A university robotics laboratory needs a small autonomous underwater vehicle to develop and test search missions in pools and a marina. It carries its own energy, and can also run on a data tether while software is being debugged. The laboratory builds it in its own workshop, two a year. It is a middle-priced product: the instruments take most of the money.

The vehicle swims ahead, turns on the spot and holds its depth. It looks forward and down with cameras, and all round beneath itself with the laboratory's scanning sonar (body 44 mm across, about 195 mm long, right-angle head). It also carries a PC/104 computer stack (boards 90 x 96 mm), an input-output module of 185 x 75 x 30 mm and an inertial unit with compass of 58 x 58 x 22 mm. The speed controllers on hand run on 12 V.

Batteries are exchanged at the poolside without disturbing the electronics. Anyone beside the vehicle can stop all propulsion by hand from outside. Two people lift it by its sides.

| Need | Target or limit |
|---|---|
| Depth, sealing | 10 m, IP68 |
| Water | 0 to 40 °C |
| Mission | 2 hours at a mean of 70 W, about half of it for propulsion |
| Speed ahead | 0.5 m/s |
| Mass | 22 kg at most |
| Length with plugs and cable loops, without loose cords | 1,250 mm at most |
| Width | 850 mm at most |
| Without power | floats, level within 3° |
| Radio at the surface | antenna tip at least 0.8 m above water |
| Knocks | pool wall met at 0.5 m/s; 50 N sideways at the lowest point |

**Design reasoning**

**What has to float**

The vehicle must rise by itself when the power fails, so its displacement has to exceed its mass by a little, and only by a little, because a motor works against the difference all mission long. My mass estimate is 19.4 kg with cables. One sealed cylinder should supply most of the displacement. A tube of 171.45 mm, 700 long over its flanges, gives 16.2 litres; frame, thrusters, keel and cameras bring the total to about 19.6. A 150 mm tube would need 914 mm for the same volume, and the vehicle would then be about 1,310 long, over the limit.

At 10 m the water presses with 0.1 MPa. A long tube with a 2.8 wall buckles at 2E(t/D)³/(1−ν²) = 0.7 MPa, seven times that. The flanges at its ends stiffen it further. I take 6061 for tube, flanges and caps: it welds, machines and anodises.

**Opening it at the poolside**

Both ends must open. A face seal would depend on many evenly tightened screws. I choose a spigot of 161.6 in a bore of 162 with two O-rings, which seal by diameter. Water pushes each cap home with 0.1 × π/4 × 162² = 2.1 kN, so three M4 screws are enough: they bear only inside pressure, at most 0.2 kN. Three more screws push the cap out. Their threads, and those of the cap screws, are steel inserts, since they are worked at every opening. A relief valve lets out inside pressure at 0.1 bar. The flange has a 34 mm neck, which puts the weld 41 mm from the nearest O-ring, so that welding doesn't pull the seal bore out of round.

The front cap's floor is 8 thick: 1.24 × 0.1 × (75/8)² = 11 MPa, or some 33 MPa at a hole's edge, an eighth of the yield stress.

Inside, a 6 mm acrylic plate slides into two glued channels from aft and carries the electronics. The batteries lie beneath it in a folded drawer that comes out at the front. That puts 2.8 kg about 40 mm under the axis, and a battery change leaves the plate alone. The alternative, packs on the plate, would raise that weight and mean unplugging the electronics each time.

**Three thrusters**

Surge and turning need two thrusters, depth a third. A fourth would let me control pitch, but a low centre of mass already does that. By estimate it lies 19 mm under the centre of buoyancy.

Frontal area is about 0.07 m², so drag at 0.5 m/s is ½ × 1,000 × 0.5² × 0.07 = 9 N with a drag coefficient of 1. I buy ducted brushed thrusters, 155 × 82. On 12 V each should take 2 A and push with about 10 N, so two give 20 N standing still. Propeller and friction then ask 2 × 0.033 = 0.066 N m; the motor bears 0.12 continuously and has 0.25 at stall. It drives directly on two ball bearings. The sonar head has its own stepper, rated at 0.02 N m, and turns a 35 g transducer.

The side thrusters sit 331 from the centre plane. With one ahead and one astern that gives up to 2 × 10 × 0.331 = 6.6 N m for turning.

The third stands in a window in the keel, central and out of the way. The price is that its duct ends 45 mm under the hull, and a jet blown upward strikes it. Once trimmed, the vehicle has only about 2 N of buoyancy to overcome when it dives. Whether the jet leaves that much is open until I measure it; if not, the thruster must stand lower or give way to two. Two vertical thrusters out on the frame would blow freely, but need another motor, controller and socket.

**A frame that clamps on**

Lugs welded to the tube would distort it and fix every position for good. Instead, half rings milled from 19 mm plate clamp round the hull, and their lugs grip four flat arms that carry the side bars. The arms slant inward by 22°, which shortens the bars' span from 592 to 484.

Two people lift by these bars. At 22 kg, doubled for a jolt, each arm takes about 110 N. At the arm's outer hole between the lugs the lever is 124, the section 25.4 × 4.76: 142 MPa, half of what 6061-T6 bears. In 3 mm it would be 358 MPa, over the yield stress; the lugs support the arm 14 mm further out, but I don't count on that. The side bars are 28.6 × 15.9 box section; 216 N at mid-span gives 40 MPa. Sleeves inside them keep the M6 screws from crushing the walls.

**Keel and sonar**

The sonar must see past everything, so it hangs lowest. A 3.42 mm plate carries it, with angles and two band clamps holding the plate to the hull over printed seats. The plate narrows downward as the bending moment does: 50 N sideways at the sonar's lowest point gives 21 MPa at the top of the thruster's window and 27 MPa at its foot. The sonar's head hangs under the plate's aft leg, which may therefore take up to twice that, still a fifth of the yield stress.

The window is 162 high for a thruster of 155. A unit over 162 won't go in, so the thruster is measured before keel, posts and bars are cut.

**Cameras**

A camera inside the hull couldn't look down, and the front cap is full of sockets. Both cameras therefore get turned PVC housings on a boom ahead of the cap. The front camera's rim stands 218 ahead, so it meets a wall first. A shoulder on its housing passes the blow to the printed saddle. At 0.5 m/s that is ½ × 19.4 × 0.5² = 2.4 J, by estimate about 3 kN, or 8 MPa on the shoulder. The saddle's bolt holes see about 43 MPa by estimate, near the limit of PA12, and the water moving with the vehicle adds to that. The 6.5 mm cheeks must be thicker before release.

**Making two a year**

No piece repays tooling. Round pieces are turned, flat ones laser-cut, or milled where they are thick, bars and angles sawn from stock and drilled, and awkward plastic shapes printed in nylon powder. Thrusters, sonar, sockets and electronics are bought.

**Wiring, assembly and service**

The 12 V, 8 Ah pack feeds the thrusters through a 25 A fuse, a relay and a 4 A fuse each. A 24 V, 4 Ah pack feeds the rest. Pulling a plastic key on the rear cap opens the relay; there is no magnet in it to disturb the compass. Motor leads inside are twisted for the same reason. Outside, the leads loop behind the rear cap and come forward over the ring.

The welded hull is finished first, then rings, arms, bars and side thrusters go on. The keel is built on the bench and strapped under. The plate goes in from aft and the rear cap closes; the drawer goes in from the front and that cap closes. Every lead of a cap ends in a connector behind it, with spare length, so a cap comes right off. For a battery change, unplug sonar and antenna, draw the front cap with its cameras, part its connector and the two battery plugs, take out one thumb screw and pull the drawer.

**Check against the brief**

- Depth and IP68: strength met by calculation; the seals of hull and cameras to be tested in water at full depth, the hull's also by vacuum before each dive.
- Water to 40 °C: to be tested. By estimate the computer's sink reaches 75 °C with its fan.
- Two hours at 70 W: not shown yet. The electronics draw 1.52 A, 3.0 of 4 Ah; 35 W of propulsion takes 5.8 of 8 Ah. On 80% of the charge that leaves only 5% and 9%, so both packs have to be run down on test. Near 0 °C the cells give less, and that is to be tested too; it may call for larger ones. At full speed throughout, the thrusters would last about an hour.
- 0.5 m/s: to be tested; 20 N static against 9 N. The mast drags high and the keel low, so the pitch under way has to be worked out.
- Mass: 19.4 of 22 kg by estimate, met if weighing confirms it.
- Length about 1,095 of 1,250, width 748 of 850: met.
- Floating level: to be tested; 2.1° at most by estimate. The reserve is only about 0.2 kg. Water of 40 °C takes some 0.15 kg of it and sea water adds 0.5 kg, so the vehicle is trimmed again for each water, with steel slices of 61 g in water each; ten are fitted. At the surface the mast leaves the water at the port front corner. That heels the vehicle by about 2.5° and, until the hull's top is out too, dips its nose as much. Trimmed level under water, it would then lean √(2.5² + 2.5²) = 3.5°, over the limit, so I let it lean the other way under water. Stacks 30 high at starboard front and at both aft corners would hold it level; the slices, 9 thick, stand 27 high at starboard front and port aft, and 36 at starboard aft. That shifts 20 g in water 316 to starboard, and as much 592 aft. With 19.4 kg hanging 19 under the centre of buoyancy, this gives 1.0° of heel and 1.9° of pitch: √(1.0² + 1.9²) = 2.1° under water, and √(1.5² + 0.6²) = 1.6° at the surface. The price is that cameras and sonar look 2.1° askew on a mission.
- Antenna: tip about 0.9 m above water, 0.8 needed, met with the reserve of 0.2 kg; with less than about 0.07 kg the mast itself would stay partly under. A 10 N pull at its top puts 10 N m on an M6 foot, so nobody should lift by it.
- Wall at 0.5 m/s: open, and to be tested with the thicker saddle; inspect the saddle after any such knock.
- 50 N sideways: the plate bears it; bracket and sonar clamps have yet to be worked out, and the bands' grip on the hull is to be tested with 50 × 0.4 = 20 N m.
- Sonar all round: looking ahead, its clamps cover 4.5 of the transducer's 16 mm height. That sector is to be tested; if it is dim, the clamps must be thinner below.
- Lifting by the sides: met by calculation for bars held at mid-span, with the arms at half their yield stress. A jolt with the grip over one arm brings it to yield, so the arms must be thicker.
- Stopping by hand: met; the key's relay feeds all three thrusters.
- Data tether: met, by a socket on the rear cap wired to the computer.
- Turning on the spot, holding depth: to be tested.
- Middle price: not shown; parts and outside work have to be quoted.
- Battery exchange: met, but the packs' steel cells act on the compass, which has to be calibrated again after a change of pack.

On land the vehicle doesn't stand on its keel, and needs a cradle.

design.py (build123d, millimetres) builds the pieces and their assembly, and ends with product, the parts list, where each made piece names the folder of its shop programs. Its other words: bodies: what moves as one, the first standing still; joins: how the copies of a body hold; joints: a tree, each at 0 in the pose drawn; holds_by: the pair that keeps a setting, or hand, or load; cables: drawn only; order: each copy with the way it comes from, and how far; show: about six seconds of the product at work; comes_out: pulls right out; in_place: wound, tied or threaded where it sits; yearly: how many are made in a year; spec: the ratings, loads, sizes and flows of such a product; drives: what moves each axis; balances: it walks, flies, swims or balances. Part 1 of 4:

FILE: design.py
"""An autonomous underwater vehicle: a sealed tube, three thrusters, a keel with a scanning sonar, two cameras."""
from functools import cache
from math import atan, cos, degrees, hypot, pi, radians, sin, sqrt, tan

from build123d import *

# Places count from the middle of the hull's axis: x aft, y to starboard, z up.
AXIS_Z = 400
FORE, AFT, PORT, STARBOARD = -1, 1, -1, 1
ENDS, SIDES = (FORE, AFT), (PORT, STARBOARD)
PLATE_T = 3.42  # stock plate of the keel
SHEET_T = 1.21  # stock sheet of the drawer
BEND_R = 2
CLEAR = {3: 3.4, 4: 4.5, 5: 5.5, 6: 6.6}  # ISO 273 clearance holes
PITCH = {3: 0.5, 4: 0.7, 5: 0.8, 6: 1}

# Hull
HULL_L = 700
TUBE_D = 171.45
TUBE_WALL = 2.8
BORE_R = TUBE_D / 2 - TUBE_WALL
FLANGE_D, FLANGE_T = 186, 20
NECK_L = 34  # puts the butt weld, dressed flush, 41 from the nearest O-ring, so that the seal bore stays round
LIP_D, LIP_L = 165.3, 4  # centres the flange in the raw tube and backs the weld
NECK_RELIEF, NECK_RAMP = (2 - NECK_L, 0), 5.5  # between these the neck is as thin as the tube
TUBE_L = HULL_L - 2 * (FLANGE_T + NECK_L)
SEAT_D, LEAD_IN, LEAD_ANGLE = 162, 3, 20  # seal bore
CAP_T, CAP_EDGE, RECESS_D = 10, 2, 150
CAP_FLOOR = {FORE: 8, AFT: 11}
PAD_D, PAD_T = 76, 14  # the front cap is this thick behind the camera boom, so that 4 stay under the wet holes of the foot
CAP_X = HULL_L / 2 + CAP_T
SPIGOT_D, SPIGOT_L = 161.6, 18
GROOVE_D, GROOVE_W, GROOVES = 156.3, 4.6, (6, 12.5)  # for O-rings 152 x 3.5, stretched 3% and squeezed 18%
SCREW_CIRCLE_R, SCREW_ANGLE, JACK_ANGLE, PIN_ANGLE = 87, 30, 90, 42
JACK_L = 16  # pushes the cap out until both O-rings are free
CAP_SCREW_L, FLANGE_HOLE, CAP_THREAD = 25, 16, 7.7  # the screws bite 3 before the first O-ring grips, and hold until it is free
BUSH_D, BUSH_PITCH, BUSH_L = 6, 0.75, 8  # solid thread inserts M4 in M6 x 0.75, for the screws that are worked at each opening
BUSH_CORE, BUSH_SUNK, BUSH_THREAD = 5.3, 0.5, 10
PIN_D, PIN_L, PIN_HOLE, PIN_DEPTH = 3, 24, 2.97, 8  # leads the cap from 4 before the first O-ring grips
SOCKET_D, SOCKET_FLAT, SOCKET_FLANGE_D, SOCKET_L, NUT_D, NUT_T = 16, 7, 22, 16.5, 21, 4  # M16 x 1 bulkhead sockets
SOCKET_HOLE, HOLE_FLAT, HOLE_CORNER = 16.2, 7.15, 2.8  # the flat keeps a socket from turning
THRUSTER_SOCKETS = [(-34, -45), (0, -45), (34, -45)]
TETHER_SOCKET, STOP_SOCKET = (17, -15.5), (-46, 3)
REAR_SOCKETS = [*THRUSTER_SOCKETS, TETHER_SOCKET, STOP_SOCKET]
SONAR_SOCKET, FRONT_CAMERA_SOCKET, ANTENNA_SOCKET = (-34, -45), (-47, 29), (47, 29)
DOWN_CAMERA_SOCKET = (28, -48)
FRONT_SOCKETS = [SONAR_SOCKET, ANTENNA_SOCKET, FRONT_CAMERA_SOCKET, DOWN_CAMERA_SOCKET]
SWITCH_AT, SWITCH_L = (48, 20), 28  # main switch in the rear cap
KEYED_HOLES = {FORE: FRONT_SOCKETS, AFT: [*REAR_SOCKETS, SWITCH_AT]}
PRESSURE_AT, PRESSURE_PORT_D = (48, -16), 13.16  # G1/4 port in the rear cap
VALVE_AT, VALVE_D, VALVE_PITCH, VALVE_L = (46, -8), 10, 1, 11  # relief valve and vacuum test port in the front cap
CAP_PLUG_Z, CAP_PLUG_FOOT, CAP_PLUG_THREAD = 14, 8, 5.3  # connector inside the front cap
IMU_Z, IMU_W, IMU_H, IMU_PITCH = 40, 58, 22, 48  # Xsens MTi, at the rim of the rear cap's recess, opposite the thruster sockets
PAD_X, IMU_X = PAD_T - CAP_X, CAP_X - CAP_FLOOR[AFT]
DETENT_Z, DETENT_BORE, DETENT_CORD = 21, 3.6, 1.5  # the rubber ring that keeps the stop key in

# Thruster frame
RING_X = {FORE: -280, AFT: 312}
RING_W, RING_R, RING_FILLET = 19.05, 93, 4  # from stock plate
ARM_W, ARM_T, ARM_ANGLE, ARM_ROOT, ARM_TIP, ARM_TIE_HOLES = 32, 4.76, 22, 32, 174, (52, 66)
LUG_TIP, LUG_T, LUG_HEEL, LUG_RELIEF = 172, 9.5, 30, 0.5  # the heel pinches the arm; the relief lets the inner bolt draw the ring shut
LUG_TOP = ARM_T / 2 + LUG_T
CLAMP_BOLT_Y, ROD_Y = 114, 158
FORK_TIP, FORK_GAP, PRONG_T, FORK_BOLT_Z = 130, 7, 6, 120
ARM_Y = (CLAMP_BOLT_Y + ROD_Y) / 2
BAR_W, BAR_H, BAR_ENDS, BAR_SPARE_HOLES = 28.575, 15.875, (-275, 322), (214, 252, 305)  # stock tube
BAR_Y, BAR_WALL, BAR_ACCESS_D = 270, 1.6, 9
SPACER_D, SLEEVE_L, SLEEVE_HOLE = 12, 20.5, 12.1  # a sleeve reaches up through the bar to its top wall, so that the screw can't crush it
BAR_Z = ARM_T / 2 + SLEEVE_L + BAR_WALL - BAR_H / 2
ROD_L, ROD_TOP = 185, 160
WEIGHT_W, WEIGHT_T = 31.75, 9  # slices of stock bar
WEIGHT_STACK = {(FORE, PORT): 0, (FORE, STARBOARD): 3, (AFT, PORT): 3, (AFT, STARBOARD): 4}  # those to starboard balance the mast; the tallest stack leans the vehicle away from it under water
MAST_Y, MAST_D = 238, 9.525  # stock tube
MAST_WALL, MAST_L, MAST_THREAD = 2.3, 885, 16  # with the antenna it stands 1 m high

# Thruster: z runs from the nose to the duct's mouth, the feet look along +x
THRUSTER_L, MOTOR_D, MOTOR_BORE, MOTOR_JOINT = 155, 43, 37, 96
DUCT_D, DUCT_BORE, DUCT_START = 82, 78, 109
RIB_D, RIB_R, RIB_ANGLES, RIB_SCREW_Z = 6, 42.2, (130, 230), 141
DUCT_HOLE_D, DUCT_HOLE_Z = 3, 144
FOOT_FACE, FOOT_W, FEET, FOOT_PITCH, FOOT_THREAD = 47, 30, (12, 138), 10.5, 7.3  # M4 in brass inserts
OUTLET_Z, OUTLET_ANGLE, OUTLET_R = 42, -25, 30
SHAFT_D, BEARINGS_Z, SEAL_Z = 5, (9, 88), 114  # two 625 bearings and a lip seal
PROP_D, PROP_PITCH, PROP_Z = 76, 55, 134
SIDE_THRUSTER_X, SIDE_THRUSTER_Y = -82, BAR_Y + BAR_W / 2 + FOOT_FACE

# Keel
KEEL_X, KEEL_TOP_L, KEEL_BOTTOM_L, WINDOW_W = -12, 430, 192, 102
KEEL_SHOULDER, KEEL_KNEE, KEEL_BOTTOM, KEEL_CORNER = -129, -302, -329, 2
WINDOW_BOTTOM, EARS_GAP = -291, 86  # under the bracket the keel leaves a gap for the ears of the sonar clamps
RAIL_ENDS, RAIL_LEG, RAIL_T = (-248, 280), 22.225, 3  # stock angle
KEEL_SEAT_L, KEEL_SEAT_T, KEEL_SEAT_KEY = 30, 1.2, (17, 3, 2.5)  # under each band a hollow seat lies between the hull and the rails
RAIL_TOP, RAILS_W = -TUBE_D / 2 - KEEL_SEAT_T, PLATE_T + 2 * RAIL_LEG
RAIL_BOLTS, RAIL_BOLT_Z, RAIL_EYE = (-190, 25, 130, 243), -99, (271, -95)
RAIL_HOLES = [(x, RAIL_TOP - z) for x, z in (*((x, RAIL_BOLT_Z) for x in RAIL_BOLTS), RAIL_EYE)]
BANDS_X, BAND_W, BAND_T, BAND_SLOT_L, BAND_SLOT_H, BAND_LOCK_ANGLE = (-160, 206), 12, 0.7, 18, 4, 212
BAND_TAIL_ANGLE, WORM_SLOT, WORM_SLOTS = 55, (1.2, 7), 24
STRIP_L, STRIP_H, STRIP_Z, STRIP_PITCH = 440, 20, -119.5, 180
STRIP_SLOT, STRIP_SLOTS_X = (13, 3.5), (-184, 131)
POST_X = KEEL_X + WINDOW_W / 2
LIFT_THRUSTER_X, LIFT_THRUSTER_Z = POST_X - FOOT_FACE, -286
POST_L, POST_LEG, POST_T, POST_BOLT_OUT, POST_BOLTS = 154, 19.05, 2, 11, (-175, -260)  # stock angle
POST_Z = LIFT_THRUSTER_Z + sum(FEET) / 2
BALLAST_W, BALLAST_H, BALLAST_T, BALLAST_CORNER, BALLAST_X, BALLAST_Z = 28, 59, 6.35, 9, {FORE: -83, AFT: 77}, -254
STUD_D, STUD_L = 5, 25  # long enough for two weights
STUDS = [(x, BALLAST_Z) for x in BALLAST_X.values()]
TIE_TOP, TIE_BOTTOM = -288.5, -330
TIE_BOLTS = [(-88, -302), (-88, -314), (-64, -302), (-64, -320), (39, -302), (39, -320)]

# Sonar, Tritech MiniKing with its head at a right angle
SONAR_X, SONAR_Z, SONAR_D, SONAR_L, HEAD_R, BOOT_TOP, BOOT_BOTTOM = 63, -354, 44, 132, 23, -18, -46
TRANSDUCER_Z = -24
CLAMPS_X, CLAMP_W, CLAMP_R, EAR_T, EAR_SLIT, EAR_BOLT = (-29, 3), 30, 28.5, 5, 2, 39

# Cameras
CAMERA_X, CAMERA_Z, DOWN_CAMERA = -568, -50, (-425, 47, -78)
CAMERA_D, CAMERA_L, DOWN_CAMERA_L, CAMERA_CONE, CAMERA_TAIL_D = 42, 154, 74, 22, 20
SHOULDER_X, CAMERA_NECK_D = -453, 35  # a knock on the nose goes through this shoulder into the saddle
NOSE_THREAD, NOSE_PITCH, NOSE_RELIEF, NOSE_RELIEF_D = 10, 1.5, 3.15, 39.6  # M42 x 1.5
PANE_D, PANE_T, PANE_SEAT_D, PANE_SEAT = 33.95, 6, 34.1, 5.8
PANE_GROOVE_D, PANE_GROOVE_W, PANE_GROOVE_Z = 36.35, 2, -3  # for an O-ring 34 x 1.5
MODULE_BORE, MODULE_SEAT, CABLE_BORE, END_WALL = 29, 26, 24, 10
GLAND_D, GLAND_PITCH, GLAND_CORE = 12, 1.5, 10.5
GLAND_SEAL_D, GLAND_SEAL_T, GLAND_GAP = 15, 1.5, 1.2  # a flat seal under the hexagon, squeezed 20%
BEZEL_D, BEZEL_BACK, BEZEL_FRONT, BEZEL_EYE, BEZEL_MOUTH, BEZEL_RELIEF_D = 47, 11, 10, 30, 38, 42.6
BOOM_W, BOOM_WALL, BOOM_Z, BOOM_ENDS, BOOM_BOLTS = 25.4, 3.2, -15, (-495, -CAP_X), (-421, -385)  # stock tube; its end stands on the cap
ANGLE_REACH, ANGLE_H, ANGLE_T, ANGLE_SCREWS = 76.2, 38.1, 9.525, (16, 29)  # stock angle
ANGLE_Z = BOOM_Z + BOOM_W / 2
SADDLE_ENDS, SADDLE_R, SADDLE_CHEEK, SADDLE_BOLTS, SADDLE_SCREW_X, SADDLE_BOSS = (-493, -446), 25, 6.5, (-485, -470), -460, 28
SADDLE_SLIT, SADDLE_EYE = 2, CAMERA_NECK_D + 0.8  # the saddle is slit along its starboard side
PINCH_L, PINCH_T, PINCH_REACH, PINCH_BOLT = 31, 8, 36, 30  # two screws draw its lugs together
HOLDER_R, HOLDER_T, HOLDER_W, HOLDER_PITCH = 29, 19.05, 38, 26
SLIP_D = CAMERA_D + 0.2
KEYWAY_L, KEYWAY_W, KEYWAY_FLOOR, KEYWAY_AHEAD = 8, 4.2, 17.5, 1  # takes the tip of the screw that keeps a camera upright
FRONT_KEYWAY_Z, DOWN_KEYWAY_Z = CAMERA_X - SADDLE_SCREW_X + KEYWAY_AHEAD, DOWN_CAMERA[2] - BOOM_Z + KEYWAY_AHEAD
FRONT_TAIL = [(CAMERA_D, CAMERA_X - SHOULDER_X), (CAMERA_NECK_D, CAMERA_X - SHOULDER_X), (CAMERA_NECK_D, CAMERA_CONE - CAMERA_L), (CAMERA_TAIL_D, -CAMERA_L)]  # diameter and z
DOWN_TAIL = [(CAMERA_D, 1 - DOWN_CAMERA_L), (CAMERA_D - 2, -DOWN_CAMERA_L)]
HOLDER_THREAD, COLLAR_THREAD, VISOR_THREAD = 11, 13, 6  # depths
COLLAR_X, COLLAR_T, COLLAR_W, COLLAR_H, COLLAR_CORNER = -537, 15.875, 60, 57, 6
BUMPER_W, BUMPER_T, BUMPER_H, BUMPER_TILT, BUMPER_BOLT, BUMPER_DROP = 31.75, 2, 97, 14, (5, 74), 7
VISOR_L, VISOR_W, VISOR_T, VISOR_PITCH = 49, 54, 2.28, 40

# Inside the hull
GUIDE_W, GUIDE_WALL, GUIDE_L = 9.525, 1.5, 580  # stock channel
GUIDE_Y = sqrt(BORE_R**2 - (GUIDE_W / 2) ** 2)
DUCT_W, DUCT_WALL, HULL_DUCT_L = 20, 1.2, 560
DUCT_MOUTH, LID_LEG, LID_BARB = 14.6, 3.2, 0.4  # trunking with a snap-on lid
FOAM_W, FOAM_T = 5, 1  # lets the duct grow and shrink on its rail
HULL_DUCT_TOP = -GUIDE_W / 2 - FOAM_T
HULL_DUCT = (PORT * (sqrt(BORE_R**2 - (HULL_DUCT_TOP - DUCT_W) ** 2) - DUCT_W / 2), HULL_DUCT_TOP - DUCT_W / 2)
DECK_L, DECK_W, DECK_T, NOTCH_W, NOTCHES = 661, 161, 6, 122, {FORE: 26, AFT: 45}
DECK_UNDER = GUIDE_WALL - GUIDE_W / 2
DECK_TOP = DECK_UNDER + DECK_T
DECK_STOPS = [(GUIDE_L / 2 + 3, side * 76) for side in SIDES]  # two screw heads behind the rails keep the plate from following the drawer
AIR_WINDOWS, AIR_WINDOW_W = {-231: 56, 52: 70, 166: 84}, 64  # place and length; they let the fan's air reach the lower half of the hull
DECK_DUCT_Y, DECK_DUCT_ENDS, DECK_DUCT_HOLES, DECK_DUCT_HOLE_D = 57, (-260, 230), (-152, -89, 52, 150, 198), 15
PANEL_X, PANEL_R, TAB_W, TAB_Y = 265, 70, 20, 35
HARNESS_PLUG, THRUSTER_PLUG, SENSOR_PLUG = PANEL_PLUGS = (-24, 26), (24, 26), (0, 52)
PANEL_PLUG_W, PANEL_PLUG_H, PANEL_PLUG_L, PANEL_PLUG_PITCH = 24, 16, 30, 35
DRAWER_ENDS, DRAWER_W, DRAWER_D, DRAWER_SPAN = (-311, 272), 74, 60, 96
DRAWER_END_W, DRAWER_END_H, DRAWER_INSET, DRAWER_NOTCH, DRAWER_RELIEF, FINGER_D, FINGER_DROP = 50, 50, 8, 14, 2, 18, 15
LIP_TAPER, DRAWER_VENT, DRAWER_VENT_PITCH, DRAWER_VENTS = (10, 2), (56, 28), 76, 7
SKID_W, SKID_Y, SKID_EDGE, SKID_BEVEL, SKID_PITCH = 8, 29, (2, 1), 30, 135  # the drawer crosses the seal bore on two acetal skids, its metal 6 clear of it
DRAWER_L, DRAWER_X = DRAWER_ENDS[1] - DRAWER_ENDS[0], sum(DRAWER_ENDS) / 2
SKID_HOLES = [k * SKID_PITCH for k in range(-2, 3)]
SKID_SCREWS = [(DRAWER_X + x, side * SKID_Y) for side in SIDES for x in SKID_HOLES]
RUNNER_ENDS, RUNNER_W, RUNNER_T, RUNNER_Y, REBATE_W, REBATE_H = (-266, 282), 15.5, 6.35, 41.3, 7.2, 2
RUNNER_SCREWS, RUNNER_SCREW_Y, REBATE_PLAY, RUNNER_BEVEL = (-255, -130, -5, 125, 250), 52.7, 0.5, 45
FUNNEL_ENDS, FUNNEL_Y, FUNNEL_SCREWS, FUNNEL_WALL = (-328, -270), (39.3, 57.5), (-296, -277), 3
RAMP_DROP, RAMP_END, ROOF_RISE, ROOF_END, ROOF_TOP, FLARE = 14, -280, 6, -306.5, 10, 5  # the ramp lifts the drawer off its skids
CATCH_AT, CATCH_L = (DRAWER_ENDS[0] - 2.5, -45), 16  # the thumb screw stands in front of the drawer's port lip
DRAWER_TOP = DECK_UNDER - REBATE_H + SHEET_T
DRAWER_FLOOR = DRAWER_TOP - DRAWER_D + SHEET_T
PACK_12V, PACK_12V_X = (305, 67, 34), -68  # ten D cells, placed for a level trim
PACK_24V, PACK_24V_X = (163, 64, 46), 172  # twenty sub-C cells 23 x 43, upright and nested in rows of 7, 6 and 7
FUSE, FUSES_X, FUSE_Y, FUSE_24V_X = (40, 14, 24), -252, 9, 57  # each pack's fuse stands within 15 of its terminal
CUT_OFF, CUT_OFFS_X = (44, 28, 12), (-160, -8)
LOOM_D, LOOM_AT, LOOM_ENDS, LOOM_TIES = 9, (-23, -23), (-212, -52), (-191, -70)  # the sleeve round the 24 V pair, tied to the 12 V pack
PROBE, PROBE_X = (20, 8, 3), 275  # a water probe lies in the bilge at each end of the tube
PROBE_Z = -sqrt(BORE_R**2 - (PROBE[1] / 2) ** 2)
PLUG_12V, PLUG_24V = (8, 16, 16), (5, 10, 12)  # XT60 and XT30: width, height, and length of each half
BATTERY_PLUG_Y, BATTERY_PLUG_H, BATTERY_PLUG_PITCH, BATTERY_PLUG_FLANGE = 16, 30, 25, (12, 33, 5)  # in the drawer's front wall
BATTERY_PLUGS_X, BATTERY_PLUGS_Z = DRAWER_ENDS[0] + DRAWER_INSET + SHEET_T / 2, DRAWER_TOP - DRAWER_D + BATTERY_PLUG_H
TAPE_L, TAPE_W, TAPE_T = 100, 25, 2
MODULES_Y, BOARD_T, LOW_POST, STACK_POST = -12, 1.6, 6, 15.24
BOARD_Z = DECK_TOP + LOW_POST
COMPUTER_X, COMPUTER_Z, PC104 = 52, BOARD_Z + BOARD_T + STACK_POST, (96, 90)
PC104_HOLES = [(-42.9, -40), (-42.9, 40), (42.9, -36.2), (42.9, 37.5)]  # PC/104 standard
SUPPLY_PARTS = [(-42, 0, 6, 66, STACK_POST), (0, -14, 50, 26, 10), (0, 38, 40, 9, 10), (10, 14, 24, 16, 11)]  # bus, converter, terminals, capacitors
COMPUTER_PARTS = [(-43, 0, 7, 60, 9), (43, 0, 7, 56, 9), (0, 0, 35, 35, 3)]  # two rows of headers, processor
SINK, SINK_THREAD, FAN_W, FAN_H, FAN_PITCH = (76, 86, 12), 7, 60, 15, 50  # a standard 60 mm fan blows down into the sink
SINK_Z = COMPUTER_Z + BOARD_T + 3
FAN_Z = SINK_Z + SINK[2]
FAN_HOLES = [(i * FAN_PITCH / 2, j * FAN_PITCH / 2) for i in ENDS for j in SIDES]
DISK_X, DISK, CONVERTER, CONVERTER_PITCH = -45, (70, 100, 9.5), (50, 18, 10), 20
ESC_X, ESC, ESC_PITCH = -122, (46, 34, 14), 36
RADIO_X, RADIO, LABJACK_X, LABJACK = -231, (142, 109, 31), -232, (185, 75, 30)
RELAY_BOARD_X, RELAY_BOARD_Y, RELAY_BOARD = 166, -18, (110, 76)
RELAY_BOARD_HOLES = [(i * 50, j * 33) for i in ENDS for j in SIDES]
TERMINALS_X, TERMINAL_Y, STOP_TERMINAL = (-34, -15, 4, 30), 31, (48, -8)  # three speed controllers and the battery; the stop switch
MONITOR_SOCKET, SENSE_SOCKET, PROBE_SOCKET = (-42, -28.5), (1, -25), (1, -32.5)  # to the input-output module, from the 24 V rail, from the water probes

X, Y, Z = Vector(1, 0, 0), Vector(0, 1, 0), Vector(0, 0, 1)
ON_FLOOR = (Align.CENTER, Align.CENTER, Align.MIN)
HANGING = (Align.CENTER, Align.CENTER, Align.MAX)


def outline(points, plane=Plane.XZ):
    """A closed outline of straight lines; on the XZ plane it is a half section, (radius, height)."""
    with BuildSketch(plane) as sketch:
        Polygon(*points, align=None)
    return sketch.sketch


def sleeve(bore, d, z0, z1):
    """The half section of a plain ring."""
    return outline([(bore / 2, z0), (d / 2, z0), (d / 2, z1), (bore / 2, z1)])


def angle_section(w, h, wall, plane):
    """The section of a stock angle with its heel at the origin."""
    return outline([(0, 0), (w, 0), (w, wall), (wall, wall), (wall, h), (0, h)], plane)


def folded(points, plane, thickness=SHEET_T):
    """The section of a folded sheet along its middle line."""
    with BuildSketch(plane) as sketch:
        with BuildLine():
            FilletPolyline(*points, radius=BEND_R + thickness / 2)
        trace(line_width=thickness)
    return sketch.sketch


def facing(origin, way):
    """A place for a hole that is drilled against `way`."""
    return Plane(origin=origin, z_dir=way).location


def on_circle(first_angle, count=3):
    """Places on the circle of the cap screws."""
    return [(SCREW_CIRCLE_R * cos(a), SCREW_CIRCLE_R * sin(a)) for a in (radians(first_angle + k * 360 / count) for k in range(count))]


def along_arm(end, y):
    """The x of an arm's middle line at a distance y from the centre plane."""
    return RING_X[end] - end * (y - ARM_Y) * tan(radians(ARM_ANGLE))


# ---------------------------------------------------------------- hull


def make_tube():
    with BuildPart() as tube:
        with BuildSketch(Plane.YZ):
            Circle(TUBE_D / 2)
            Circle(BORE_R, mode=Mode.SUBTRACT)
        extrude(amount=TUBE_L / 2, both=True)
    return tube.part


def make_flange():
    mouth, tip, (low, high) = SEAT_D / 2 + LEAD_IN * tan(radians(LEAD_ANGLE)), -NECK_L - LIP_L, NECK_RELIEF
    with BuildPart() as flange:
        revolve(outline([(SEAT_D / 2, tip), (LIP_D / 2 - 0.5, tip), (LIP_D / 2, tip + 0.5), (LIP_D / 2, -NECK_L), (TUBE_D / 2, -NECK_L), (TUBE_D / 2, 0), (FLANGE_D / 2, 0),
                         (FLANGE_D / 2, FLANGE_T), (mouth, FLANGE_T), (SEAT_D / 2, FLANGE_T - LEAD_IN)]), Axis.Z)
        revolve(outline([(SEAT_D / 2, low), (BORE_R, low + NECK_RAMP), (BORE_R, high - NECK_RAMP), (SEAT_D / 2, high)]), Axis.Z, mode=Mode.SUBTRACT)
        chamfer(flange.edges().filter_by(GeomType.CIRCLE).group_by(SortBy.RADIUS)[-1], 0.5)
        with Locations((0, 0, FLANGE_T)):
            with Locations(*on_circle(SCREW_ANGLE)):
                CounterBoreHole(BUSH_CORE / 2, BUSH_D / 2, BUSH_THREAD, FLANGE_HOLE)
            with Locations(*on_circle(PIN_ANGLE, 1)):
                Hole(PIN_HOLE / 2, PIN_DEPTH)
    return flange.part


def cap_section(end):
    """Half section of both caps: the seat is z = 0, the spigot points down."""
    r, floor, nose = SPIGOT_D / 2, CAP_T - CAP_FLOOR[end], 1.5
    grooves = [p for z in GROOVES for p in ((r, GROOVE_W / 2 - z), (GROOVE_D / 2, GROOVE_W / 2 - z), (GROOVE_D / 2, -GROOVE_W / 2 - z), (r, -GROOVE_W / 2 - z))]
    return outline([(0, CAP_T), (FLANGE_D / 2 - CAP_EDGE, CAP_T), (FLANGE_D / 2, CAP_T - CAP_EDGE), (FLANGE_D / 2, 0.5), (FLANGE_D / 2 - 0.5, 0), (r, 0), *grooves,
                    (r, nose - SPIGOT_L), (r - nose * tan(radians(LEAD_ANGLE)), -SPIGOT_L), (RECESS_D / 2 + 1, -SPIGOT_L), (RECESS_D / 2, 1 - SPIGOT_L),
                    (RECESS_D / 2, floor), (0, floor)])


def keyed_hole():
    """The hole of a bulkhead socket, with its flat at the top."""
    with BuildSketch() as hole:
        Circle(SOCKET_HOLE / 2)
        with Locations((0, HOLE_FLAT)):
            Rectangle(SOCKET_HOLE, SOCKET_HOLE, align=(Align.CENTER, Align.MIN), mode=Mode.SUBTRACT)
        fillet(hole.vertices().group_by(Axis.Y)[-1], HOLE_CORNER)
    return hole.sketch


CAP_PLUG_SCREWS = [(CAP_PLUG_FOOT, CAP_PLUG_Z + k * PANEL_PLUG_PITCH / 2) for k in (-1, 1)]


def make_cap(end):
    hole = keyed_hole()
    with BuildPart() as cap:
        revolve(cap_section(end), Axis.Z)
        with Locations(*on_circle(SCREW_ANGLE)):
            Hole(CLEAR[4] / 2)
        with Locations(*on_circle(JACK_ANGLE)):
            Hole(BUSH_D / 2)
        with Locations(*on_circle(PIN_ANGLE, 1)):
            Hole(CLEAR[PIN_D] / 2)
        with BuildSketch(Plane.XY.offset(CAP_T)):
            with Locations(*[(end * y, z) for y, z in KEYED_HOLES[end]]):
                add(hole)
        extrude(amount=-CAP_FLOOR[end], mode=Mode.SUBTRACT)
        if end == AFT:
            with Locations(PRESSURE_AT):
                Hole(PRESSURE_PORT_D / 2)
            with Locations((0, IMU_Z, CAP_T - CAP_FLOOR[end])), GridLocations(IMU_PITCH, IMU_PITCH, 2, 2):
                Cylinder(2, CAP_THREAD, align=ON_FLOOR, mode=Mode.SUBTRACT)
        else:
            with Locations((0, 0, CAP_T)):
                Cylinder(PAD_D / 2, PAD_T, align=HANGING)
            with Locations(*[(0, z, CAP_T) for z in ANGLE_SCREWS]):
                Hole(2, CAP_THREAD)
            with Locations((-VALVE_AT[0], VALVE_AT[1])):
                Hole(VALVE_D / 2)
            with Locations(*[(-y, z, CAP_T - PAD_T) for y, z in CAP_PLUG_SCREWS]):
                Cylinder(1.5, CAP_PLUG_THREAD, align=ON_FLOOR, mode=Mode.SUBTRACT)
    return cap.part


def make_front_cap():
    return make_cap(FORE)


def make_rear_cap():
    return make_cap(AFT)


# ---------------------------------------------------------------- thruster frame


def make_half_ring():
    heel, slot_floor = ARM_T / 2, RING_R + 1
    with BuildPart() as ring:
        with BuildSketch() as profile:
            Circle(RING_R)
            Rectangle(2 * LUG_TIP, 2 * LUG_TOP)
            Rectangle(FORK_GAP + 2 * PRONG_T, FORK_TIP, align=(Align.CENTER, Align.MIN))
            fillet([v for v in profile.vertices() if abs(hypot(v.X, v.Y) - RING_R) < 0.01 and v.Y > 1], RING_FILLET)
            with Locations((0, FORK_TIP)):
                SlotOverall(2 * (FORK_TIP - slot_floor), FORK_GAP, rotation=90, mode=Mode.SUBTRACT)
            Circle(TUBE_D / 2, mode=Mode.SUBTRACT)
            ramp = LUG_TIP - LUG_HEEL
            Polygon((-LUG_TIP, -LUG_TIP), (LUG_TIP, -LUG_TIP), (LUG_TIP, heel), (ramp, heel), (ramp - 4, heel + LUG_RELIEF), (4 - ramp, heel + LUG_RELIEF),
                    (-ramp, heel), (-LUG_TIP, heel), align=None, mode=Mode.SUBTRACT)
        extrude(amount=RING_W / 2, both=True)
        with Locations(*[facing((side * y, LUG_TOP, 0), Y) for side in SIDES for y in (CLAMP_BOLT_Y, ROD_Y)]):
            Hole(CLEAR[6] / 2, LUG_T)
        with Locations(facing((0, FORK_BOLT_Z, 0), X)):
            Hole(CLEAR[6] / 2)
    return ring.part


def make_arm():
    slant = cos(radians(ARM_ANGLE))
    with BuildPart() as arm:
        with BuildSketch():
            with Locations(((ARM_TIP - ARM_ROOT) / 2, 0)):
                RectangleRounded(ARM_TIP + ARM_ROOT, ARM_W, 2)
            with PolarLocations(ROD_Y - ARM_Y, 2, start_angle=-ARM_ANGLE):
                Circle(CLEAR[6] / 2, mode=Mode.SUBTRACT)
            with Locations(*[((y - ARM_Y) / slant, 0) for y in (MAST_Y, BAR_Y)]):
                Circle(CLEAR[6] / 2, mode=Mode.SUBTRACT)
            with Locations(*[(x, 0) for x in ARM_TIE_HOLES]):
                Circle(CLEAR[4] / 2, mode=Mode.SUBTRACT)
        extrude(amount=ARM_T)
    return arm.part


def make_side_bar(side):
    """The thruster sits on its outer wall; the screws pass the inner wall through larger holes."""
    with BuildPart() as bar:
        with BuildSketch(Plane.YZ.offset(BAR_ENDS[0])):
            Rectangle(BAR_W, BAR_H)
            Rectangle(BAR_W - 2 * BAR_WALL, BAR_H - 2 * BAR_WALL, mode=Mode.SUBTRACT)
        extrude(amount=BAR_ENDS[1] - BAR_ENDS[0])
        with Locations(*[(along_arm(end, BAR_Y), 0, 0) for end in ENDS]):
            Hole(CLEAR[6] / 2)
        with Locations(*[facing((along_arm(end, BAR_Y), 0, -BAR_H / 2), -Z) for end in ENDS]):
            Hole(SLEEVE_HOLE / 2, BAR_H / 2)
        with Locations(*[facing((x, 0, 0), Y) for x in (*(SIDE_THRUSTER_X + z for z in FEET), *BAR_SPARE_HOLES)]):
            Hole(CLEAR[4] / 2)
        with Locations(*[facing((SIDE_THRUSTER_X + z, -side * BAR_W / 2, 0), -side * Y) for z in FEET]):
            Hole(BAR_ACCESS_D / 2, BAR_W / 2)
    return bar.part


def make_port_side_bar():
    return make_side_bar(PORT)


def make_starboard_side_bar():
    return make_side_bar(STARBOARD)


def make_bush(length):
    with BuildPart() as bush:
        revolve(sleeve(CLEAR[6], SPACER_D, 0, length), Axis.Z)
        chamfer(bush.edges().filter_by(GeomType.CIRCLE).group_by(SortBy.RADIUS)[-1], 0.5)
    return bush.part


def make_spacer():
    return make_bush(FORK_GAP)


def make_bar_sleeve():
    return make_bush(SLEEVE_L)


def make_trim_weight():
    with BuildPart() as weight:
        Box(WEIGHT_W, WEIGHT_W, WEIGHT_T, align=ON_FLOOR)
        Hole(CLEAR[6] / 2)
    return weight.part


def make_mast():
    with BuildPart() as mast:
        revolve(sleeve(MAST_D - 2 * MAST_WALL, MAST_D, 0, MAST_L), Axis.Z)
        with Locations(facing((0, 0, 0), -Z), facing((0, 0, MAST_L), Z)):
            Hole(3, MAST_THREAD)
    return mast.part


# ---------------------------------------------------------------- keel: flat pieces lie in XY, with y for the height


def make_keel_plate():
    top, neck = RAIL_TOP - 1, RAIL_TOP - RAIL_LEG
    flank = [(KEEL_TOP_L / 2, neck), (KEEL_TOP_L / 2, KEEL_SHOULDER), (KEEL_BOTTOM_L / 2, KEEL_KNEE), (KEEL_BOTTOM_L / 2, KEEL_BOTTOM),
             (EARS_GAP / 2, KEEL_BOTTOM), (EARS_GAP / 2, WINDOW_BOTTOM), (WINDOW_W / 2, WINDOW_BOTTOM), (WINDOW_W / 2, KEEL_SHOULDER)]
    bolts = [*((x, RAIL_BOLT_Z) for x in RAIL_BOLTS), RAIL_EYE, *((KEEL_X + k * STRIP_PITCH, STRIP_Z) for k in (-1, 0, 1)),
             *((POST_X + POST_BOLT_OUT, z) for z in POST_BOLTS), *TIE_BOLTS]
    with BuildPart() as keel:
        with BuildSketch() as profile:
            Polygon((RAIL_ENDS[1], neck), (RAIL_ENDS[1], top), (RAIL_ENDS[0], top), (RAIL_ENDS[0], neck), *((KEEL_X - x, z) for x, z in flank),
                    *((KEEL_X + x, z) for x, z in flank[::-1]), align=None)
            fillet(profile.vertices(), KEEL_CORNER)
            with Locations(*[(x, RAIL_TOP) for x in BANDS_X]):
                RectangleRounded(BAND_SLOT_L, 2 * (RAIL_T + BAND_SLOT_H), 2, mode=Mode.SUBTRACT)
            with Locations(*bolts):
                Circle(CLEAR[4] / 2, mode=Mode.SUBTRACT)
            with Locations(*STUDS):
                Circle(STUD_D / 2, mode=Mode.SUBTRACT)
        extrude(amount=PLATE_T)
    return keel.part


def make_port_keel_rail():
    """An angle with its heel on the x axis: the leg along y lies under the hull, the leg along z against the keel."""
    with BuildPart() as rail:
        extrude(angle_section(RAIL_LEG, RAIL_LEG, RAIL_T, Plane.YZ.offset(RAIL_ENDS[0])), amount=RAIL_ENDS[1] - RAIL_ENDS[0])
        with BuildSketch(Plane.XZ):
            with Locations(*RAIL_HOLES):
                Circle(CLEAR[4] / 2)
            with Locations(*[(x, RAIL_T + BAND_SLOT_H / 2) for x in BANDS_X]):
                SlotOverall(BAND_SLOT_L, BAND_SLOT_H)
        extrude(amount=-RAIL_T, mode=Mode.SUBTRACT)
    return rail.part


def make_starboard_keel_rail():
    return mirror(make_port_keel_rail(), Plane(origin=(0, 0, 0), z_dir=Y - Z))


def make_keel_seat():
    """Stands on the rails, z = 0, and is hollowed to the hull; its key sits in the keel's notch."""
    with BuildPart() as seat:
        Box(KEEL_SEAT_L, RAILS_W, 10, align=ON_FLOOR)
        with Locations(facing((0, 0, -RAIL_TOP), X)):
            Cylinder(TUBE_D / 2, KEEL_SEAT_L, mode=Mode.SUBTRACT)
        Box(*KEEL_SEAT_KEY, align=HANGING)
        fillet(seat.edges().filter_by(Axis.Z).filter_by(lambda edge: edge.center().Z > 0), 3)
    return seat.part


def make_keel_strip():
    with BuildPart() as strip:
        with BuildSketch():
            RectangleRounded(STRIP_L, STRIP_H, 2)
            with GridLocations(STRIP_PITCH, 0, 3, 1):
                Circle(CLEAR[4] / 2, mode=Mode.SUBTRACT)
            with Locations(*[(x - KEEL_X, 0) for x in STRIP_SLOTS_X]):
                SlotOverall(*STRIP_SLOT, rotation=90, mode=Mode.SUBTRACT)
        extrude(amount=PLATE_T)
    return strip.part


def make_starboard_thruster_post():
    """An upright angle: the leg along x lies on the keel, the leg along y carries the thruster."""
    with BuildPart() as post:
        extrude(angle_section(POST_LEG, POST_LEG, POST_T, Plane.XY), amount=POST_L / 2, both=True)
        with Locations(*[facing((POST_BOLT_OUT, 0, z - POST_Z), Y) for z in POST_BOLTS],
                       *[facing((0, FOOT_PITCH - PLATE_T / 2, z - sum(FEET) / 2), X) for z in FEET]):
            Hole(CLEAR[4] / 2)
    return post.part


def make_port_thruster_post():
    return mirror(make_starboard_thruster_post(), Plane.XY)


def make_sonar_bracket():
    with BuildPart() as bracket:
        with BuildSketch():
            with Locations((KEEL_X, (TIE_TOP + TIE_BOTTOM) / 2)):
                RectangleRounded(KEEL_BOTTOM_L, TIE_TOP - TIE_BOTTOM, 2)
            with Locations((sum(CLAMPS_X) / 2, SONAR_Z)):
                RectangleRounded(CLAMPS_X[1] - CLAMPS_X[0] + CLAMP_W + 4, 2 * CLAMP_R + 1, 2, mode=Mode.SUBTRACT)
            with Locations(*TIE_BOLTS, *[(x, SONAR_Z + EAR_BOLT) for x in CLAMPS_X]):
                Circle(CLEAR[4] / 2, mode=Mode.SUBTRACT)
        extrude(amount=PLATE_T)
    return bracket.part


def make_keel_weight():
    w, h = BALLAST_W / 2, BALLAST_H / 2
    with BuildPart() as weight:
        with BuildSketch() as profile:
            Polygon((-w, -h), (w, -h), (w, h), (BALLAST_CORNER - w, h), (-w, h - BALLAST_CORNER), align=None)
            fillet(profile.vertices(), 2)
            Circle(CLEAR[6] / 2, mode=Mode.SUBTRACT)
        extrude(amount=BALLAST_T)
    return weight.part


def make_sonar_clamp():
    """A slit ring about z with a crowned back; its ears point along y and lie against the bracket."""
    w, edge = CLAMP_W / 2, CLAMP_R - 3.5
    with BuildPart() as clamp:
        with BuildSketch(Plane.XZ):
            with BuildLine():
                Polyline((edge, -w), (SONAR_D / 2, -w), (SONAR_D / 2, w), (edge, w))
                ThreePointArc((edge, w), (CLAMP_R, 0), (edge, -w))
            make_face()
        revolve(axis=Axis.Z)
        with Locations((-PLATE_T / 2, SONAR_D / 2 + 1, 0)):
            Box(2 * EAR_T + EAR_SLIT, EAR_BOLT + 7 - SONAR_D / 2, CLAMP_W - 6, align=(Align.MIN, Align.MIN, Align.CENTER))
        with Locations((EAR_T - PLATE_T / 2, 0, 0)):
            Box(EAR_SLIT, 2 * EAR_BOLT, CLAMP_W, align=(Align.MIN, Align.MIN, Align.CENTER), mode=Mode.SUBTRACT)
        with Locations(facing((0, EAR_BOLT, 0), X)):
            Hole(CLEAR[4] / 2)
    return clamp.part


# ---------------------------------------------------------------- cameras: the housing's nose is z = 0 and looks up


def keyway():
    """The slot in a camera's side, along x."""
    with BuildSketch() as slot:
        SlotOverall(KEYWAY_L, KEYWAY_W)
    return slot.sketch


def make_camera_housing(length, cone, tail, keyway_z):
    slot = keyway()
    r, seat, groove = CAMERA_D / 2, PANE_SEAT_D / 2, PANE_GROOVE_D / 2
    upper, lower, floor = PANE_GROOVE_Z + PANE_GROOVE_W / 2, PANE_GROOVE_Z - PANE_GROOVE_W / 2, cone + END_WALL - length
    with BuildPart() as housing:
        revolve(outline([(seat + 0.3, 0), (r - 1, 0), (r, -1), (r, -NOSE_THREAD), (NOSE_RELIEF_D / 2, -NOSE_THREAD), (NOSE_RELIEF_D / 2, -NOSE_THREAD - NOSE_RELIEF),
                         (r, -NOSE_THREAD - NOSE_RELIEF), *((d / 2, z) for d, z in tail), (0, -length), (0, floor), (CABLE_BORE / 2, floor),
                         (CABLE_BORE / 2, -MODULE_SEAT), (MODULE_BORE / 2, -MODULE_SEAT), (MODULE_BORE / 2, -PANE_SEAT), (seat, -PANE_SEAT), (seat, lower),
                         (groove, lower), (groove, upper), (seat, upper), (seat, -0.6)]), Axis.Z)
        with BuildSketch(Plane(origin=(KEYWAY_FLOOR, 0, keyway_z), x_dir=Z, z_dir=X)):
            add(slot)
        extrude(amount=r, mode=Mode.SUBTRACT)
        with Locations(facing((0, 0, -length), -Z)):
            CounterBoreHole(GLAND_CORE / 2, GLAND_D / 2, END_WALL + 1, cone + END_WALL)
    return housing.part


def make_front_housing():
    return make_camera_housing(CAMERA_L, CAMERA_CONE, FRONT_TAIL, FRONT_KEYWAY_Z)


def make_down_housing():
    return make_camera_housing(DOWN_CAMERA_L, 1, DOWN_TAIL, DOWN_KEYWAY_Z)


def make_window():
    with BuildPart() as window:
        Cylinder(PANE_D / 2, PANE_T, align=ON_FLOOR)
        chamfer(window.edges().filter_by(GeomType.CIRCLE), 0.5)
    return window.part


def make_bezel():
    """Its lip, z = 0, presses the window onto its seat."""
    r, thread, relief = BEZEL_D / 2, CAMERA_D / 2, BEZEL_RELIEF_D / 2
    with BuildPart() as bezel:
        revolve(outline([(BEZEL_EYE / 2, 0), (BEZEL_EYE / 2, 2), (BEZEL_MOUTH / 2, BEZEL_FRONT), (r - 2, BEZEL_FRONT), (r, BEZEL_FRONT - 2), (r, 0.5 - BEZEL_BACK),
                         (r - 0.5, -BEZEL_BACK), (thread, -BEZEL_BACK), (thread, -NOSE_RELIEF), (relief, -NOSE_RELIEF), (relief, 0)]), Axis.Z)
    return bezel.part


def make_camera_foot():
    """A length of angle: the short leg stands on the front cap, the long one carries the boom."""
    with BuildPart() as foot:
        extrude(angle_section(ANGLE_REACH, ANGLE_H, ANGLE_T, Plane.XZ), amount=BOOM_W / 2, both=True)
        with Locations(*[(-x - CAP_X, 0, 0) for x in BOOM_BOLTS], *[facing((0, 0, z - ANGLE_Z), X) for z in ANGLE_SCREWS]):
            Hole(CLEAR[4] / 2)
    return foot.part


def make_camera_boom():
    with BuildPart() as boom:
        with BuildSketch(Plane.YZ.offset(BOOM_ENDS[0])):
            Rectangle(BOOM_W, BOOM_W)
            Rectangle(BOOM_W - 2 * BOOM_WALL, BOOM_W - 2 * BOOM_WALL, mode=Mode.SUBTRACT)
        extrude(amount=BOOM_ENDS[1] - BOOM_ENDS[0])
        with Locations(*[(x, 0, 0) for x in BOOM_BOLTS], *[facing((x, 0, 0), Y) for x in (*SADDLE_BOLTS, *(DOWN_CAMERA[0] + k * HOLDER_PITCH / 2 for k in ENDS))]):
            Hole(CLEAR[4] / 2)
    return boom.part


def make_saddle():
    """A split clamp that hangs the front camera, whose axis is x, under the boom. Its back wall takes the camera's shoulder."""
    rise, cheek = BOOM_Z - CAMERA_Z, BOOM_W / 2 + SADDLE_CHEEK
    top, (front, back) = rise + BOOM_W / 2, SADDLE_ENDS
    with BuildPart() as saddle:
        with BuildSketch(Plane.YZ.offset(front)) as profile:
            Circle(SADDLE_R)
            Rectangle(2 * cheek, top, align=(Align.CENTER, Align.MIN))
            fillet([v for v in profile.vertices() if abs(hypot(v.X, v.Y) - SADDLE_R) < 0.01 and v.Y > 1], 12)
        extrude(amount=back - front)
        with BuildSketch(Plane.YZ.offset(front)):
            RectangleRounded(PINCH_REACH, 2 * PINCH_T + SADDLE_SLIT, 2, align=(Align.MIN, Align.CENTER))
        extrude(amount=PINCH_L)
        with Locations(facing((SADDLE_SCREW_X, 0, 0), -Y)):
            Cylinder(6, SADDLE_BOSS, align=ON_FLOOR)
        with Locations(facing((SADDLE_SCREW_X, -SADDLE_BOSS, 0), -Y)):
            Hole(2.5, SADDLE_BOSS)
        with BuildSketch(Plane.YZ.offset(front)):
            Circle(SADDLE_EYE / 2)
            Rectangle(PINCH_REACH, SADDLE_SLIT, align=(Align.MIN, Align.CENTER))
            with Locations((0, top)):
                Rectangle(BOOM_W, BOOM_W, align=(Align.CENTER, Align.MAX))
        extrude(amount=back - front, mode=Mode.SUBTRACT)
        with Locations(facing((front, 0, 0), -X)):
            Hole(SLIP_D / 2, SHOULDER_X - front)
        extrude(outline([(back, top), (back - 16, top), (back, top - 20)]), amount=SADDLE_R, both=True, mode=Mode.SUBTRACT)
        with Locations(*[facing((x, 0, rise), Y) for x in SADDLE_BOLTS], *[(x, PINCH_BOLT, 0) for x in SADDLE_BOLTS]):
            Hole(CLEAR[4] / 2)
    return saddle.part


def make_camera_holder():
    """Holds the down camera, whose axis is z, on the starboard face of the boom."""
    reach = DOWN_CAMERA[1] - BOOM_W / 2
    with BuildPart() as holder:
        with BuildSketch() as profile:
            Circle(HOLDER_R)
            Rectangle(HOLDER_W, reach, align=(Align.CENTER, Align.MAX))
            fillet([v for v in profile.vertices() if abs(hypot(v.X, v.Y) - HOLDER_R) < 0.01 and v.Y < -1], 6)
            Circle(SLIP_D / 2, mode=Mode.SUBTRACT)
        extrude(amount=HOLDER_T / 2, both=True)
        with Locations(*[facing((k * HOLDER_PITCH / 2, -reach, 0), -Y) for k in ENDS], facing((0, HOLDER_R, 0), Y)):
            Hole(2, HOLDER_THREAD)
    return holder.part


def make_collar():
    """Sits on the front camera, whose axis is z, and carries the bumper and the visor."""
    with BuildPart() as collar:
        with BuildSketch() as profile:
            Rectangle(COLLAR_W, COLLAR_H)
            fillet(profile.vertices().group_by(Axis.Y)[0], 2 * COLLAR_CORNER)
            fillet(profile.vertices().group_by(Axis.Y)[-1], COLLAR_CORNER / 2)
            Circle(SLIP_D / 2, mode=Mode.SUBTRACT)
        extrude(amount=COLLAR_T / 2, both=True)
        with Locations(*[facing((side * COLLAR_W / 2, -BUMPER_DROP, 0), side * X) for side in SIDES], facing((0, -COLLAR_H / 2, 0), -Y)):
            Hole(2, COLLAR_THREAD)
        with Locations(*[facing((side * VISOR_PITCH / 2, COLLAR_H / 2, 0), Y) for side in SIDES]):
            Hole(1.5, VISOR_THREAD)
    return collar.part


def make_bumper():
    """A hoop of flat strip, drawn with its bridge on z = 0 and its cheeks up."""
    y = (COLLAR_W + BUMPER_T) / 2
    with BuildPart() as bumper:
        extrude(folded([(-y, BUMPER_H), (-y, BUMPER_T / 2), (y, BUMPER_T / 2), (y, BUMPER_H)], Plane.YZ, BUMPER_T), amount=BUMPER_W / 2, both=True)
        with Locations(facing((BUMPER_BOLT[0], 0, BUMPER_BOLT[1]), Y)):
            Hole(CLEAR[4] / 2)
    return bumper.part


def make_visor():
    with BuildPart() as visor:
        with BuildSketch() as profile:
            with Locations(((COLLAR_T - VISOR_L) / 2, 0)):
                Rectangle(VISOR_L, VISOR_W)
            fillet(profile.vertices().group_by(Axis.X)[0], 12)
            fillet(profile.vertices().group_by(Axis.X)[-1], 2)
            with GridLocations(0, VISOR_PITCH, 1, 2):
                Circle(CLEAR[3] / 2, mode=Mode.SUBTRACT)
        extrude(amount=VISOR_T)
    return visor.part


# ---------------------------------------------------------------- inside the hull


def make_guide_rail():
    """A channel with its back on z = 0."""
    with BuildPart() as guide:
        with BuildSketch(Plane.YZ):
            Rectangle(GUIDE_W, GUIDE_W, align=(Align.CENTER, Align.MIN))
            with Locations((0, GUIDE_WALL)):
                Rectangle(GUIDE_W - 2 * GUIDE_WALL, GUIDE_W, align=(Align.CENTER, Align.MIN), mode=Mode.SUBTRACT)
        extrude(amount=GUIDE_L / 2, both=True)
    return guide.part


def mirrored(half):
    """A profile that is symmetric about its first axis."""
    return [*half, *((u, -v) for u, v in half[::-1])]


def duct_profile():
    """Trunking that opens along +y between two lips."""
    a, b, lip = DUCT_W / 2, DUCT_W / 2 - DUCT_WALL, DUCT_MOUTH / 2
    return mirrored([(-a, a), (b, a), (b, lip), (b - DUCT_WALL, lip), (b - DUCT_WALL, b), (-b, b)])


def lid_profile():
    """Its two barbed legs snap behind the lips, and press on them."""
    a, b, lip = DUCT_W / 2, DUCT_W / 2 - DUCT_WALL, DUCT_MOUTH / 2
    catch, tip = b - DUCT_WALL - 0.1, b - LID_LEG
    return mirrored([(a, a), (b, a), (b, lip + 0.04), (catch, lip + 0.04), (catch, lip + LID_BARB), (tip, lip - 0.4), (tip, lip - 1.1), (b, lip - 1.1)])


def make_hull_duct():
    with BuildPart() as duct:
        extrude(outline(duct_profile(), Plane.YZ), amount=HULL_DUCT_L / 2, both=True)
    return duct.part


def make_duct_lid():
    with BuildPart() as lid:
        extrude(outline(lid_profile(), Plane.YZ), amount=HULL_DUCT_L / 2, both=True)
    return lid.part

def make_plate_duct():
    with BuildPart() as duct:
        with BuildSketch(Plane.YZ.offset(DECK_DUCT_ENDS[0])):
            Rectangle(DUCT_W, DUCT_W)
            Rectangle(DUCT_W - 2 * DUCT_WALL, DUCT_W - 2 * DUCT_WALL, mode=Mode.SUBTRACT)
        extrude(amount=DECK_DUCT_ENDS[1] - DECK_DUCT_ENDS[0])
        with Locations(*[facing((x, -DUCT_W / 2, 0), -Y) for x in DECK_DUCT_HOLES]):
            Hole(DECK_DUCT_HOLE_D / 2, DUCT_W / 2)
    return duct.part


COMPUTER_POSTS = [(COMPUTER_X + x, MODULES_Y + y) for x, y in PC104_HOLES]
RELAY_POSTS = [(RELAY_BOARD_X + x, RELAY_BOARD_Y + y) for x, y in RELAY_BOARD_HOLES]
RUNNER_POINTS = [(x, side * RUNNER_SCREW_Y) for side in SIDES for x in (*FUNNEL_SCREWS, *RUNNER_SCREWS)]
DECK_THREADS = [*COMPUTER_POSTS, *RELAY_POSTS, *RUNNER_POINTS, *DECK_STOPS]


def make_electronics_plate():
    with BuildPart() as plate:
        with BuildSketch():
            RectangleRounded(DECK_L, DECK_W, 3)
            for end, depth in NOTCHES.items():
                with Locations((end * DECK_L / 2, 0)):
                    RectangleRounded(2 * depth, NOTCH_W, 8, mode=Mode.SUBTRACT)
            with Locations(*[(PANEL_X, side * TAB_Y) for side in SIDES]):
                Rectangle(DECK_T + 0.2, TAB_W + 0.2, mode=Mode.SUBTRACT)
            for x, length in AIR_WINDOWS.items():
                with Locations((x, 0)):
                    RectangleRounded(length, AIR_WINDOW_W, 8, mode=Mode.SUBTRACT)
        extrude(amount=DECK_T)
        with Locations(*DECK_THREADS):
            Hole(1.5)
    return plate.part


PANEL_THREADS = [(y + k * PANEL_PLUG_PITCH / 2, z) for y, z in PANEL_PLUGS for k in (-1, 1)]


def make_plug_panel():
    with BuildPart() as panel:
        with BuildSketch():
            Circle(PANEL_R)
            with Locations((0, DECK_TOP)):
                Rectangle(2 * PANEL_R, 2 * PANEL_R, align=(Align.CENTER, Align.MAX), mode=Mode.SUBTRACT)
                with GridLocations(2 * TAB_Y, 0, 2, 1):
                    Rectangle(TAB_W, DECK_T - 0.5, align=(Align.CENTER, Align.MAX))
            with Locations(*PANEL_PLUGS):
                Rectangle(PANEL_PLUG_W + 0.6, PANEL_PLUG_H + 0.6, mode=Mode.SUBTRACT)
        extrude(amount=DECK_T)
        with Locations(*PANEL_THREADS):
            Hole(1.5)
    return panel.part


BATTERY_PLUG_WINDOWS = [(side * BATTERY_PLUG_Y, size[0] + 0.6, size[1] + 0.6) for side, size in zip(SIDES, (PLUG_24V, PLUG_12V))]
BATTERY_PLUG_SCREWS = [(side * BATTERY_PLUG_Y, k * BATTERY_PLUG_PITCH / 2) for side in SIDES for k in (-1, 1)]


def lip_corner(side, edge):
    """What is cut off the aft corner of a lip whose edge is at y = side * edge."""
    x = DRAWER_ENDS[1]
    return [(x - LIP_TAPER[0], side * edge), (x, side * (edge - LIP_TAPER[1])), (x, side * edge)]


def make_battery_drawer():
    """A folded tray on z = 0 with two lips that ride in the runners."""
    y, low, high = (DRAWER_W - SHEET_T) / 2, SHEET_T / 2, DRAWER_D - SHEET_T / 2
    with BuildPart() as drawer:
        extrude(folded([(-DRAWER_SPAN / 2, high), (-y, high), (-y, low), (y, low), (y, high), (DRAWER_SPAN / 2, high)], Plane.YZ.offset(DRAWER_ENDS[0])),
                amount=DRAWER_L, dir=X)
        for end, x in zip(ENDS, DRAWER_ENDS):
            wall, root = x - end * DRAWER_INSET, x - end * DRAWER_NOTCH
            with Locations((x, 0, 0)):
                Box(2 * DRAWER_NOTCH, DRAWER_END_W + 2 * DRAWER_RELIEF, 4 * SHEET_T, mode=Mode.SUBTRACT)
            extrude(folded([(root, low), (wall, low), (wall, DRAWER_END_H)], Plane.XZ), amount=DRAWER_END_W / 2, both=True)
            with Locations(facing((wall + end * SHEET_T, 0, DRAWER_END_H - FINGER_DROP), end * X)):
                Hole(FINGER_D / 2, 2 * SHEET_T)
        with BuildSketch(Plane.YZ.offset(BATTERY_PLUGS_X)):
            for across, *size in BATTERY_PLUG_WINDOWS:
                with Locations((across, BATTERY_PLUG_H)):
                    Rectangle(*size)
            with Locations((0, BATTERY_PLUG_H)), Locations(*BATTERY_PLUG_SCREWS):
                Circle(CLEAR[3] / 2)
        extrude(amount=-SHEET_T, mode=Mode.SUBTRACT)
        with BuildSketch(Plane.XZ):
            with Locations((DRAWER_X, DRAWER_D / 2)), GridLocations(DRAWER_VENT_PITCH, 0, DRAWER_VENTS, 1):
                SlotOverall(*DRAWER_VENT)
        extrude(amount=DRAWER_W / 2, both=True, mode=Mode.SUBTRACT)
        for side in SIDES:
            extrude(outline(lip_corner(side, DRAWER_SPAN / 2), Plane.XY), amount=DRAWER_D, dir=Z, mode=Mode.SUBTRACT)
        with Locations((0, 0, SHEET_T)), Locations(*SKID_SCREWS):
            Hole(CLEAR[3] / 2, SHEET_T)
    return drawer.part


def skid_profile():
    """A square strip whose two lower edges are bevelled to lie in the seal bore."""
    w, (across, up) = SKID_W / 2, SKID_EDGE
    return [(-w, 0), (-w, up - SKID_W), (across - w, -SKID_W), (w - across, -SKID_W), (w, up - SKID_W), (w, 0)]


def make_drawer_skid():
    """Its top, z = 0, lies under the drawer, and is screwed from inside it; both ends are bevelled."""
    nose = SKID_W * tan(radians(SKID_BEVEL))
    with BuildPart() as skid:
        extrude(outline(skid_profile(), Plane.YZ), amount=DRAWER_L / 2, both=True)
        for x in (-DRAWER_L / 2, DRAWER_L / 2):
            extrude(outline([(x, 0), (x - nose, -SKID_W), (x + nose, -SKID_W)]), amount=SKID_W, both=True, mode=Mode.SUBTRACT)
        with Locations(*[(x, 0, 0) for x in SKID_HOLES]):
            Hole(1.5)
    return skid.part


def make_starboard_runner():
    """Its top, z = 0, lies under the plate; its bevelled nose lifts the drawer's lip, and the rebate's closed end stops it."""
    (front, back), nose = RUNNER_ENDS, RUNNER_T / 2 * tan(radians(RUNNER_BEVEL))
    with BuildPart() as runner:
        extrude(outline([(front + nose, 0), (back, 0), (back, -RUNNER_T), (front - nose, -RUNNER_T)], Plane.XZ.offset(-RUNNER_Y)), amount=RUNNER_W, dir=Y)
        with BuildSketch():
            with Locations((DRAWER_ENDS[1] + REBATE_PLAY, RUNNER_Y)):
                RectangleRounded(DECK_L, 2 * REBATE_W, 3.5, align=(Align.MAX, Align.CENTER))
        extrude(amount=-REBATE_H, mode=Mode.SUBTRACT)
        with Locations(*[(x, RUNNER_SCREW_Y) for x in RUNNER_SCREWS]):
            Hole(CLEAR[3] / 2)
    return runner.part


def make_port_runner():
    return mirror(make_starboard_runner(), Plane.XZ)


def make_funnel(side):
    """Screwed under the plate, z = 0, ahead of a runner. Its floor, roof and outer wall each lead the drawer's lip into the rebate."""
    (front, back), (inner, outer), edge = FUNNEL_ENDS, FUNNEL_Y, DRAWER_SPAN / 2 + 0.4
    floor, lowest = -REBATE_H - RAMP_DROP, -RUNNER_T - FUNNEL_WALL
    with BuildPart() as funnel:
        extrude(outline([(front, ROOF_TOP), (ROOF_END, ROOF_TOP), (ROOF_END, 0), (back, 0), (back, lowest), (RAMP_END, lowest), (front, floor - FUNNEL_WALL)],
                        Plane.XZ.offset(-side * inner)), amount=outer - inner, dir=side * Y)
        with BuildPart(mode=Mode.SUBTRACT):
            extrude(outline([(front, ROOF_RISE), (ROOF_END, -0.1), (ROOF_END, 0), (back, 0), (back, -REBATE_H), (RAMP_END, -REBATE_H), (front, floor)]), amount=outer, both=True)
            extrude(outline([(front, 0), (back, 0), (back, side * edge), (ROOF_END, side * edge), (front, side * (edge + FLARE))], Plane.XY),
                    amount=-floor, both=True, mode=Mode.INTERSECT)
        extrude(outline([(front, side * inner), (ROOF_END - 10, side * inner), (front, side * (inner + 3))], Plane.XY), amount=2 * RAMP_DROP, both=True, mode=Mode.SUBTRACT)
        with Locations(*[facing((x, side * RUNNER_SCREW_Y, -RUNNER_T - RAMP_DROP), -Z) for x in FUNNEL_SCREWS]):
            CounterBoreHole(CLEAR[3] / 2, 3.2, RAMP_DROP)
        if side == PORT:
            with Locations((*CATCH_AT, ROOF_TOP)):
                CounterBoreHole(CLEAR[4] / 2, 2.5, 6, ROOF_TOP)
    return funnel.part


def make_port_funnel():
    return make_funnel(PORT)


def make_starboard_funnel():
    return make_funnel(STARBOARD)


def make_relay_board():
    with BuildPart() as board:
        with BuildSketch():
            Rectangle(*RELAY_BOARD)
            with Locations(*RELAY_BOARD_HOLES):
                Circle(1.6, mode=Mode.SUBTRACT)
        extrude(amount=BOARD_T)
    return board.part


# ---------------------------------------------------------------- the bought thruster


FOOT_HOLES = [(FOOT_FACE, k * FOOT_PITCH) for k in (-1, 0, 1)]
RIB_SCREWS = [Rot(0, 0, angle) * facing((RIB_R + RIB_D / 2, 0, RIB_SCREW_Z), X) for angle in RIB_ANGLES]
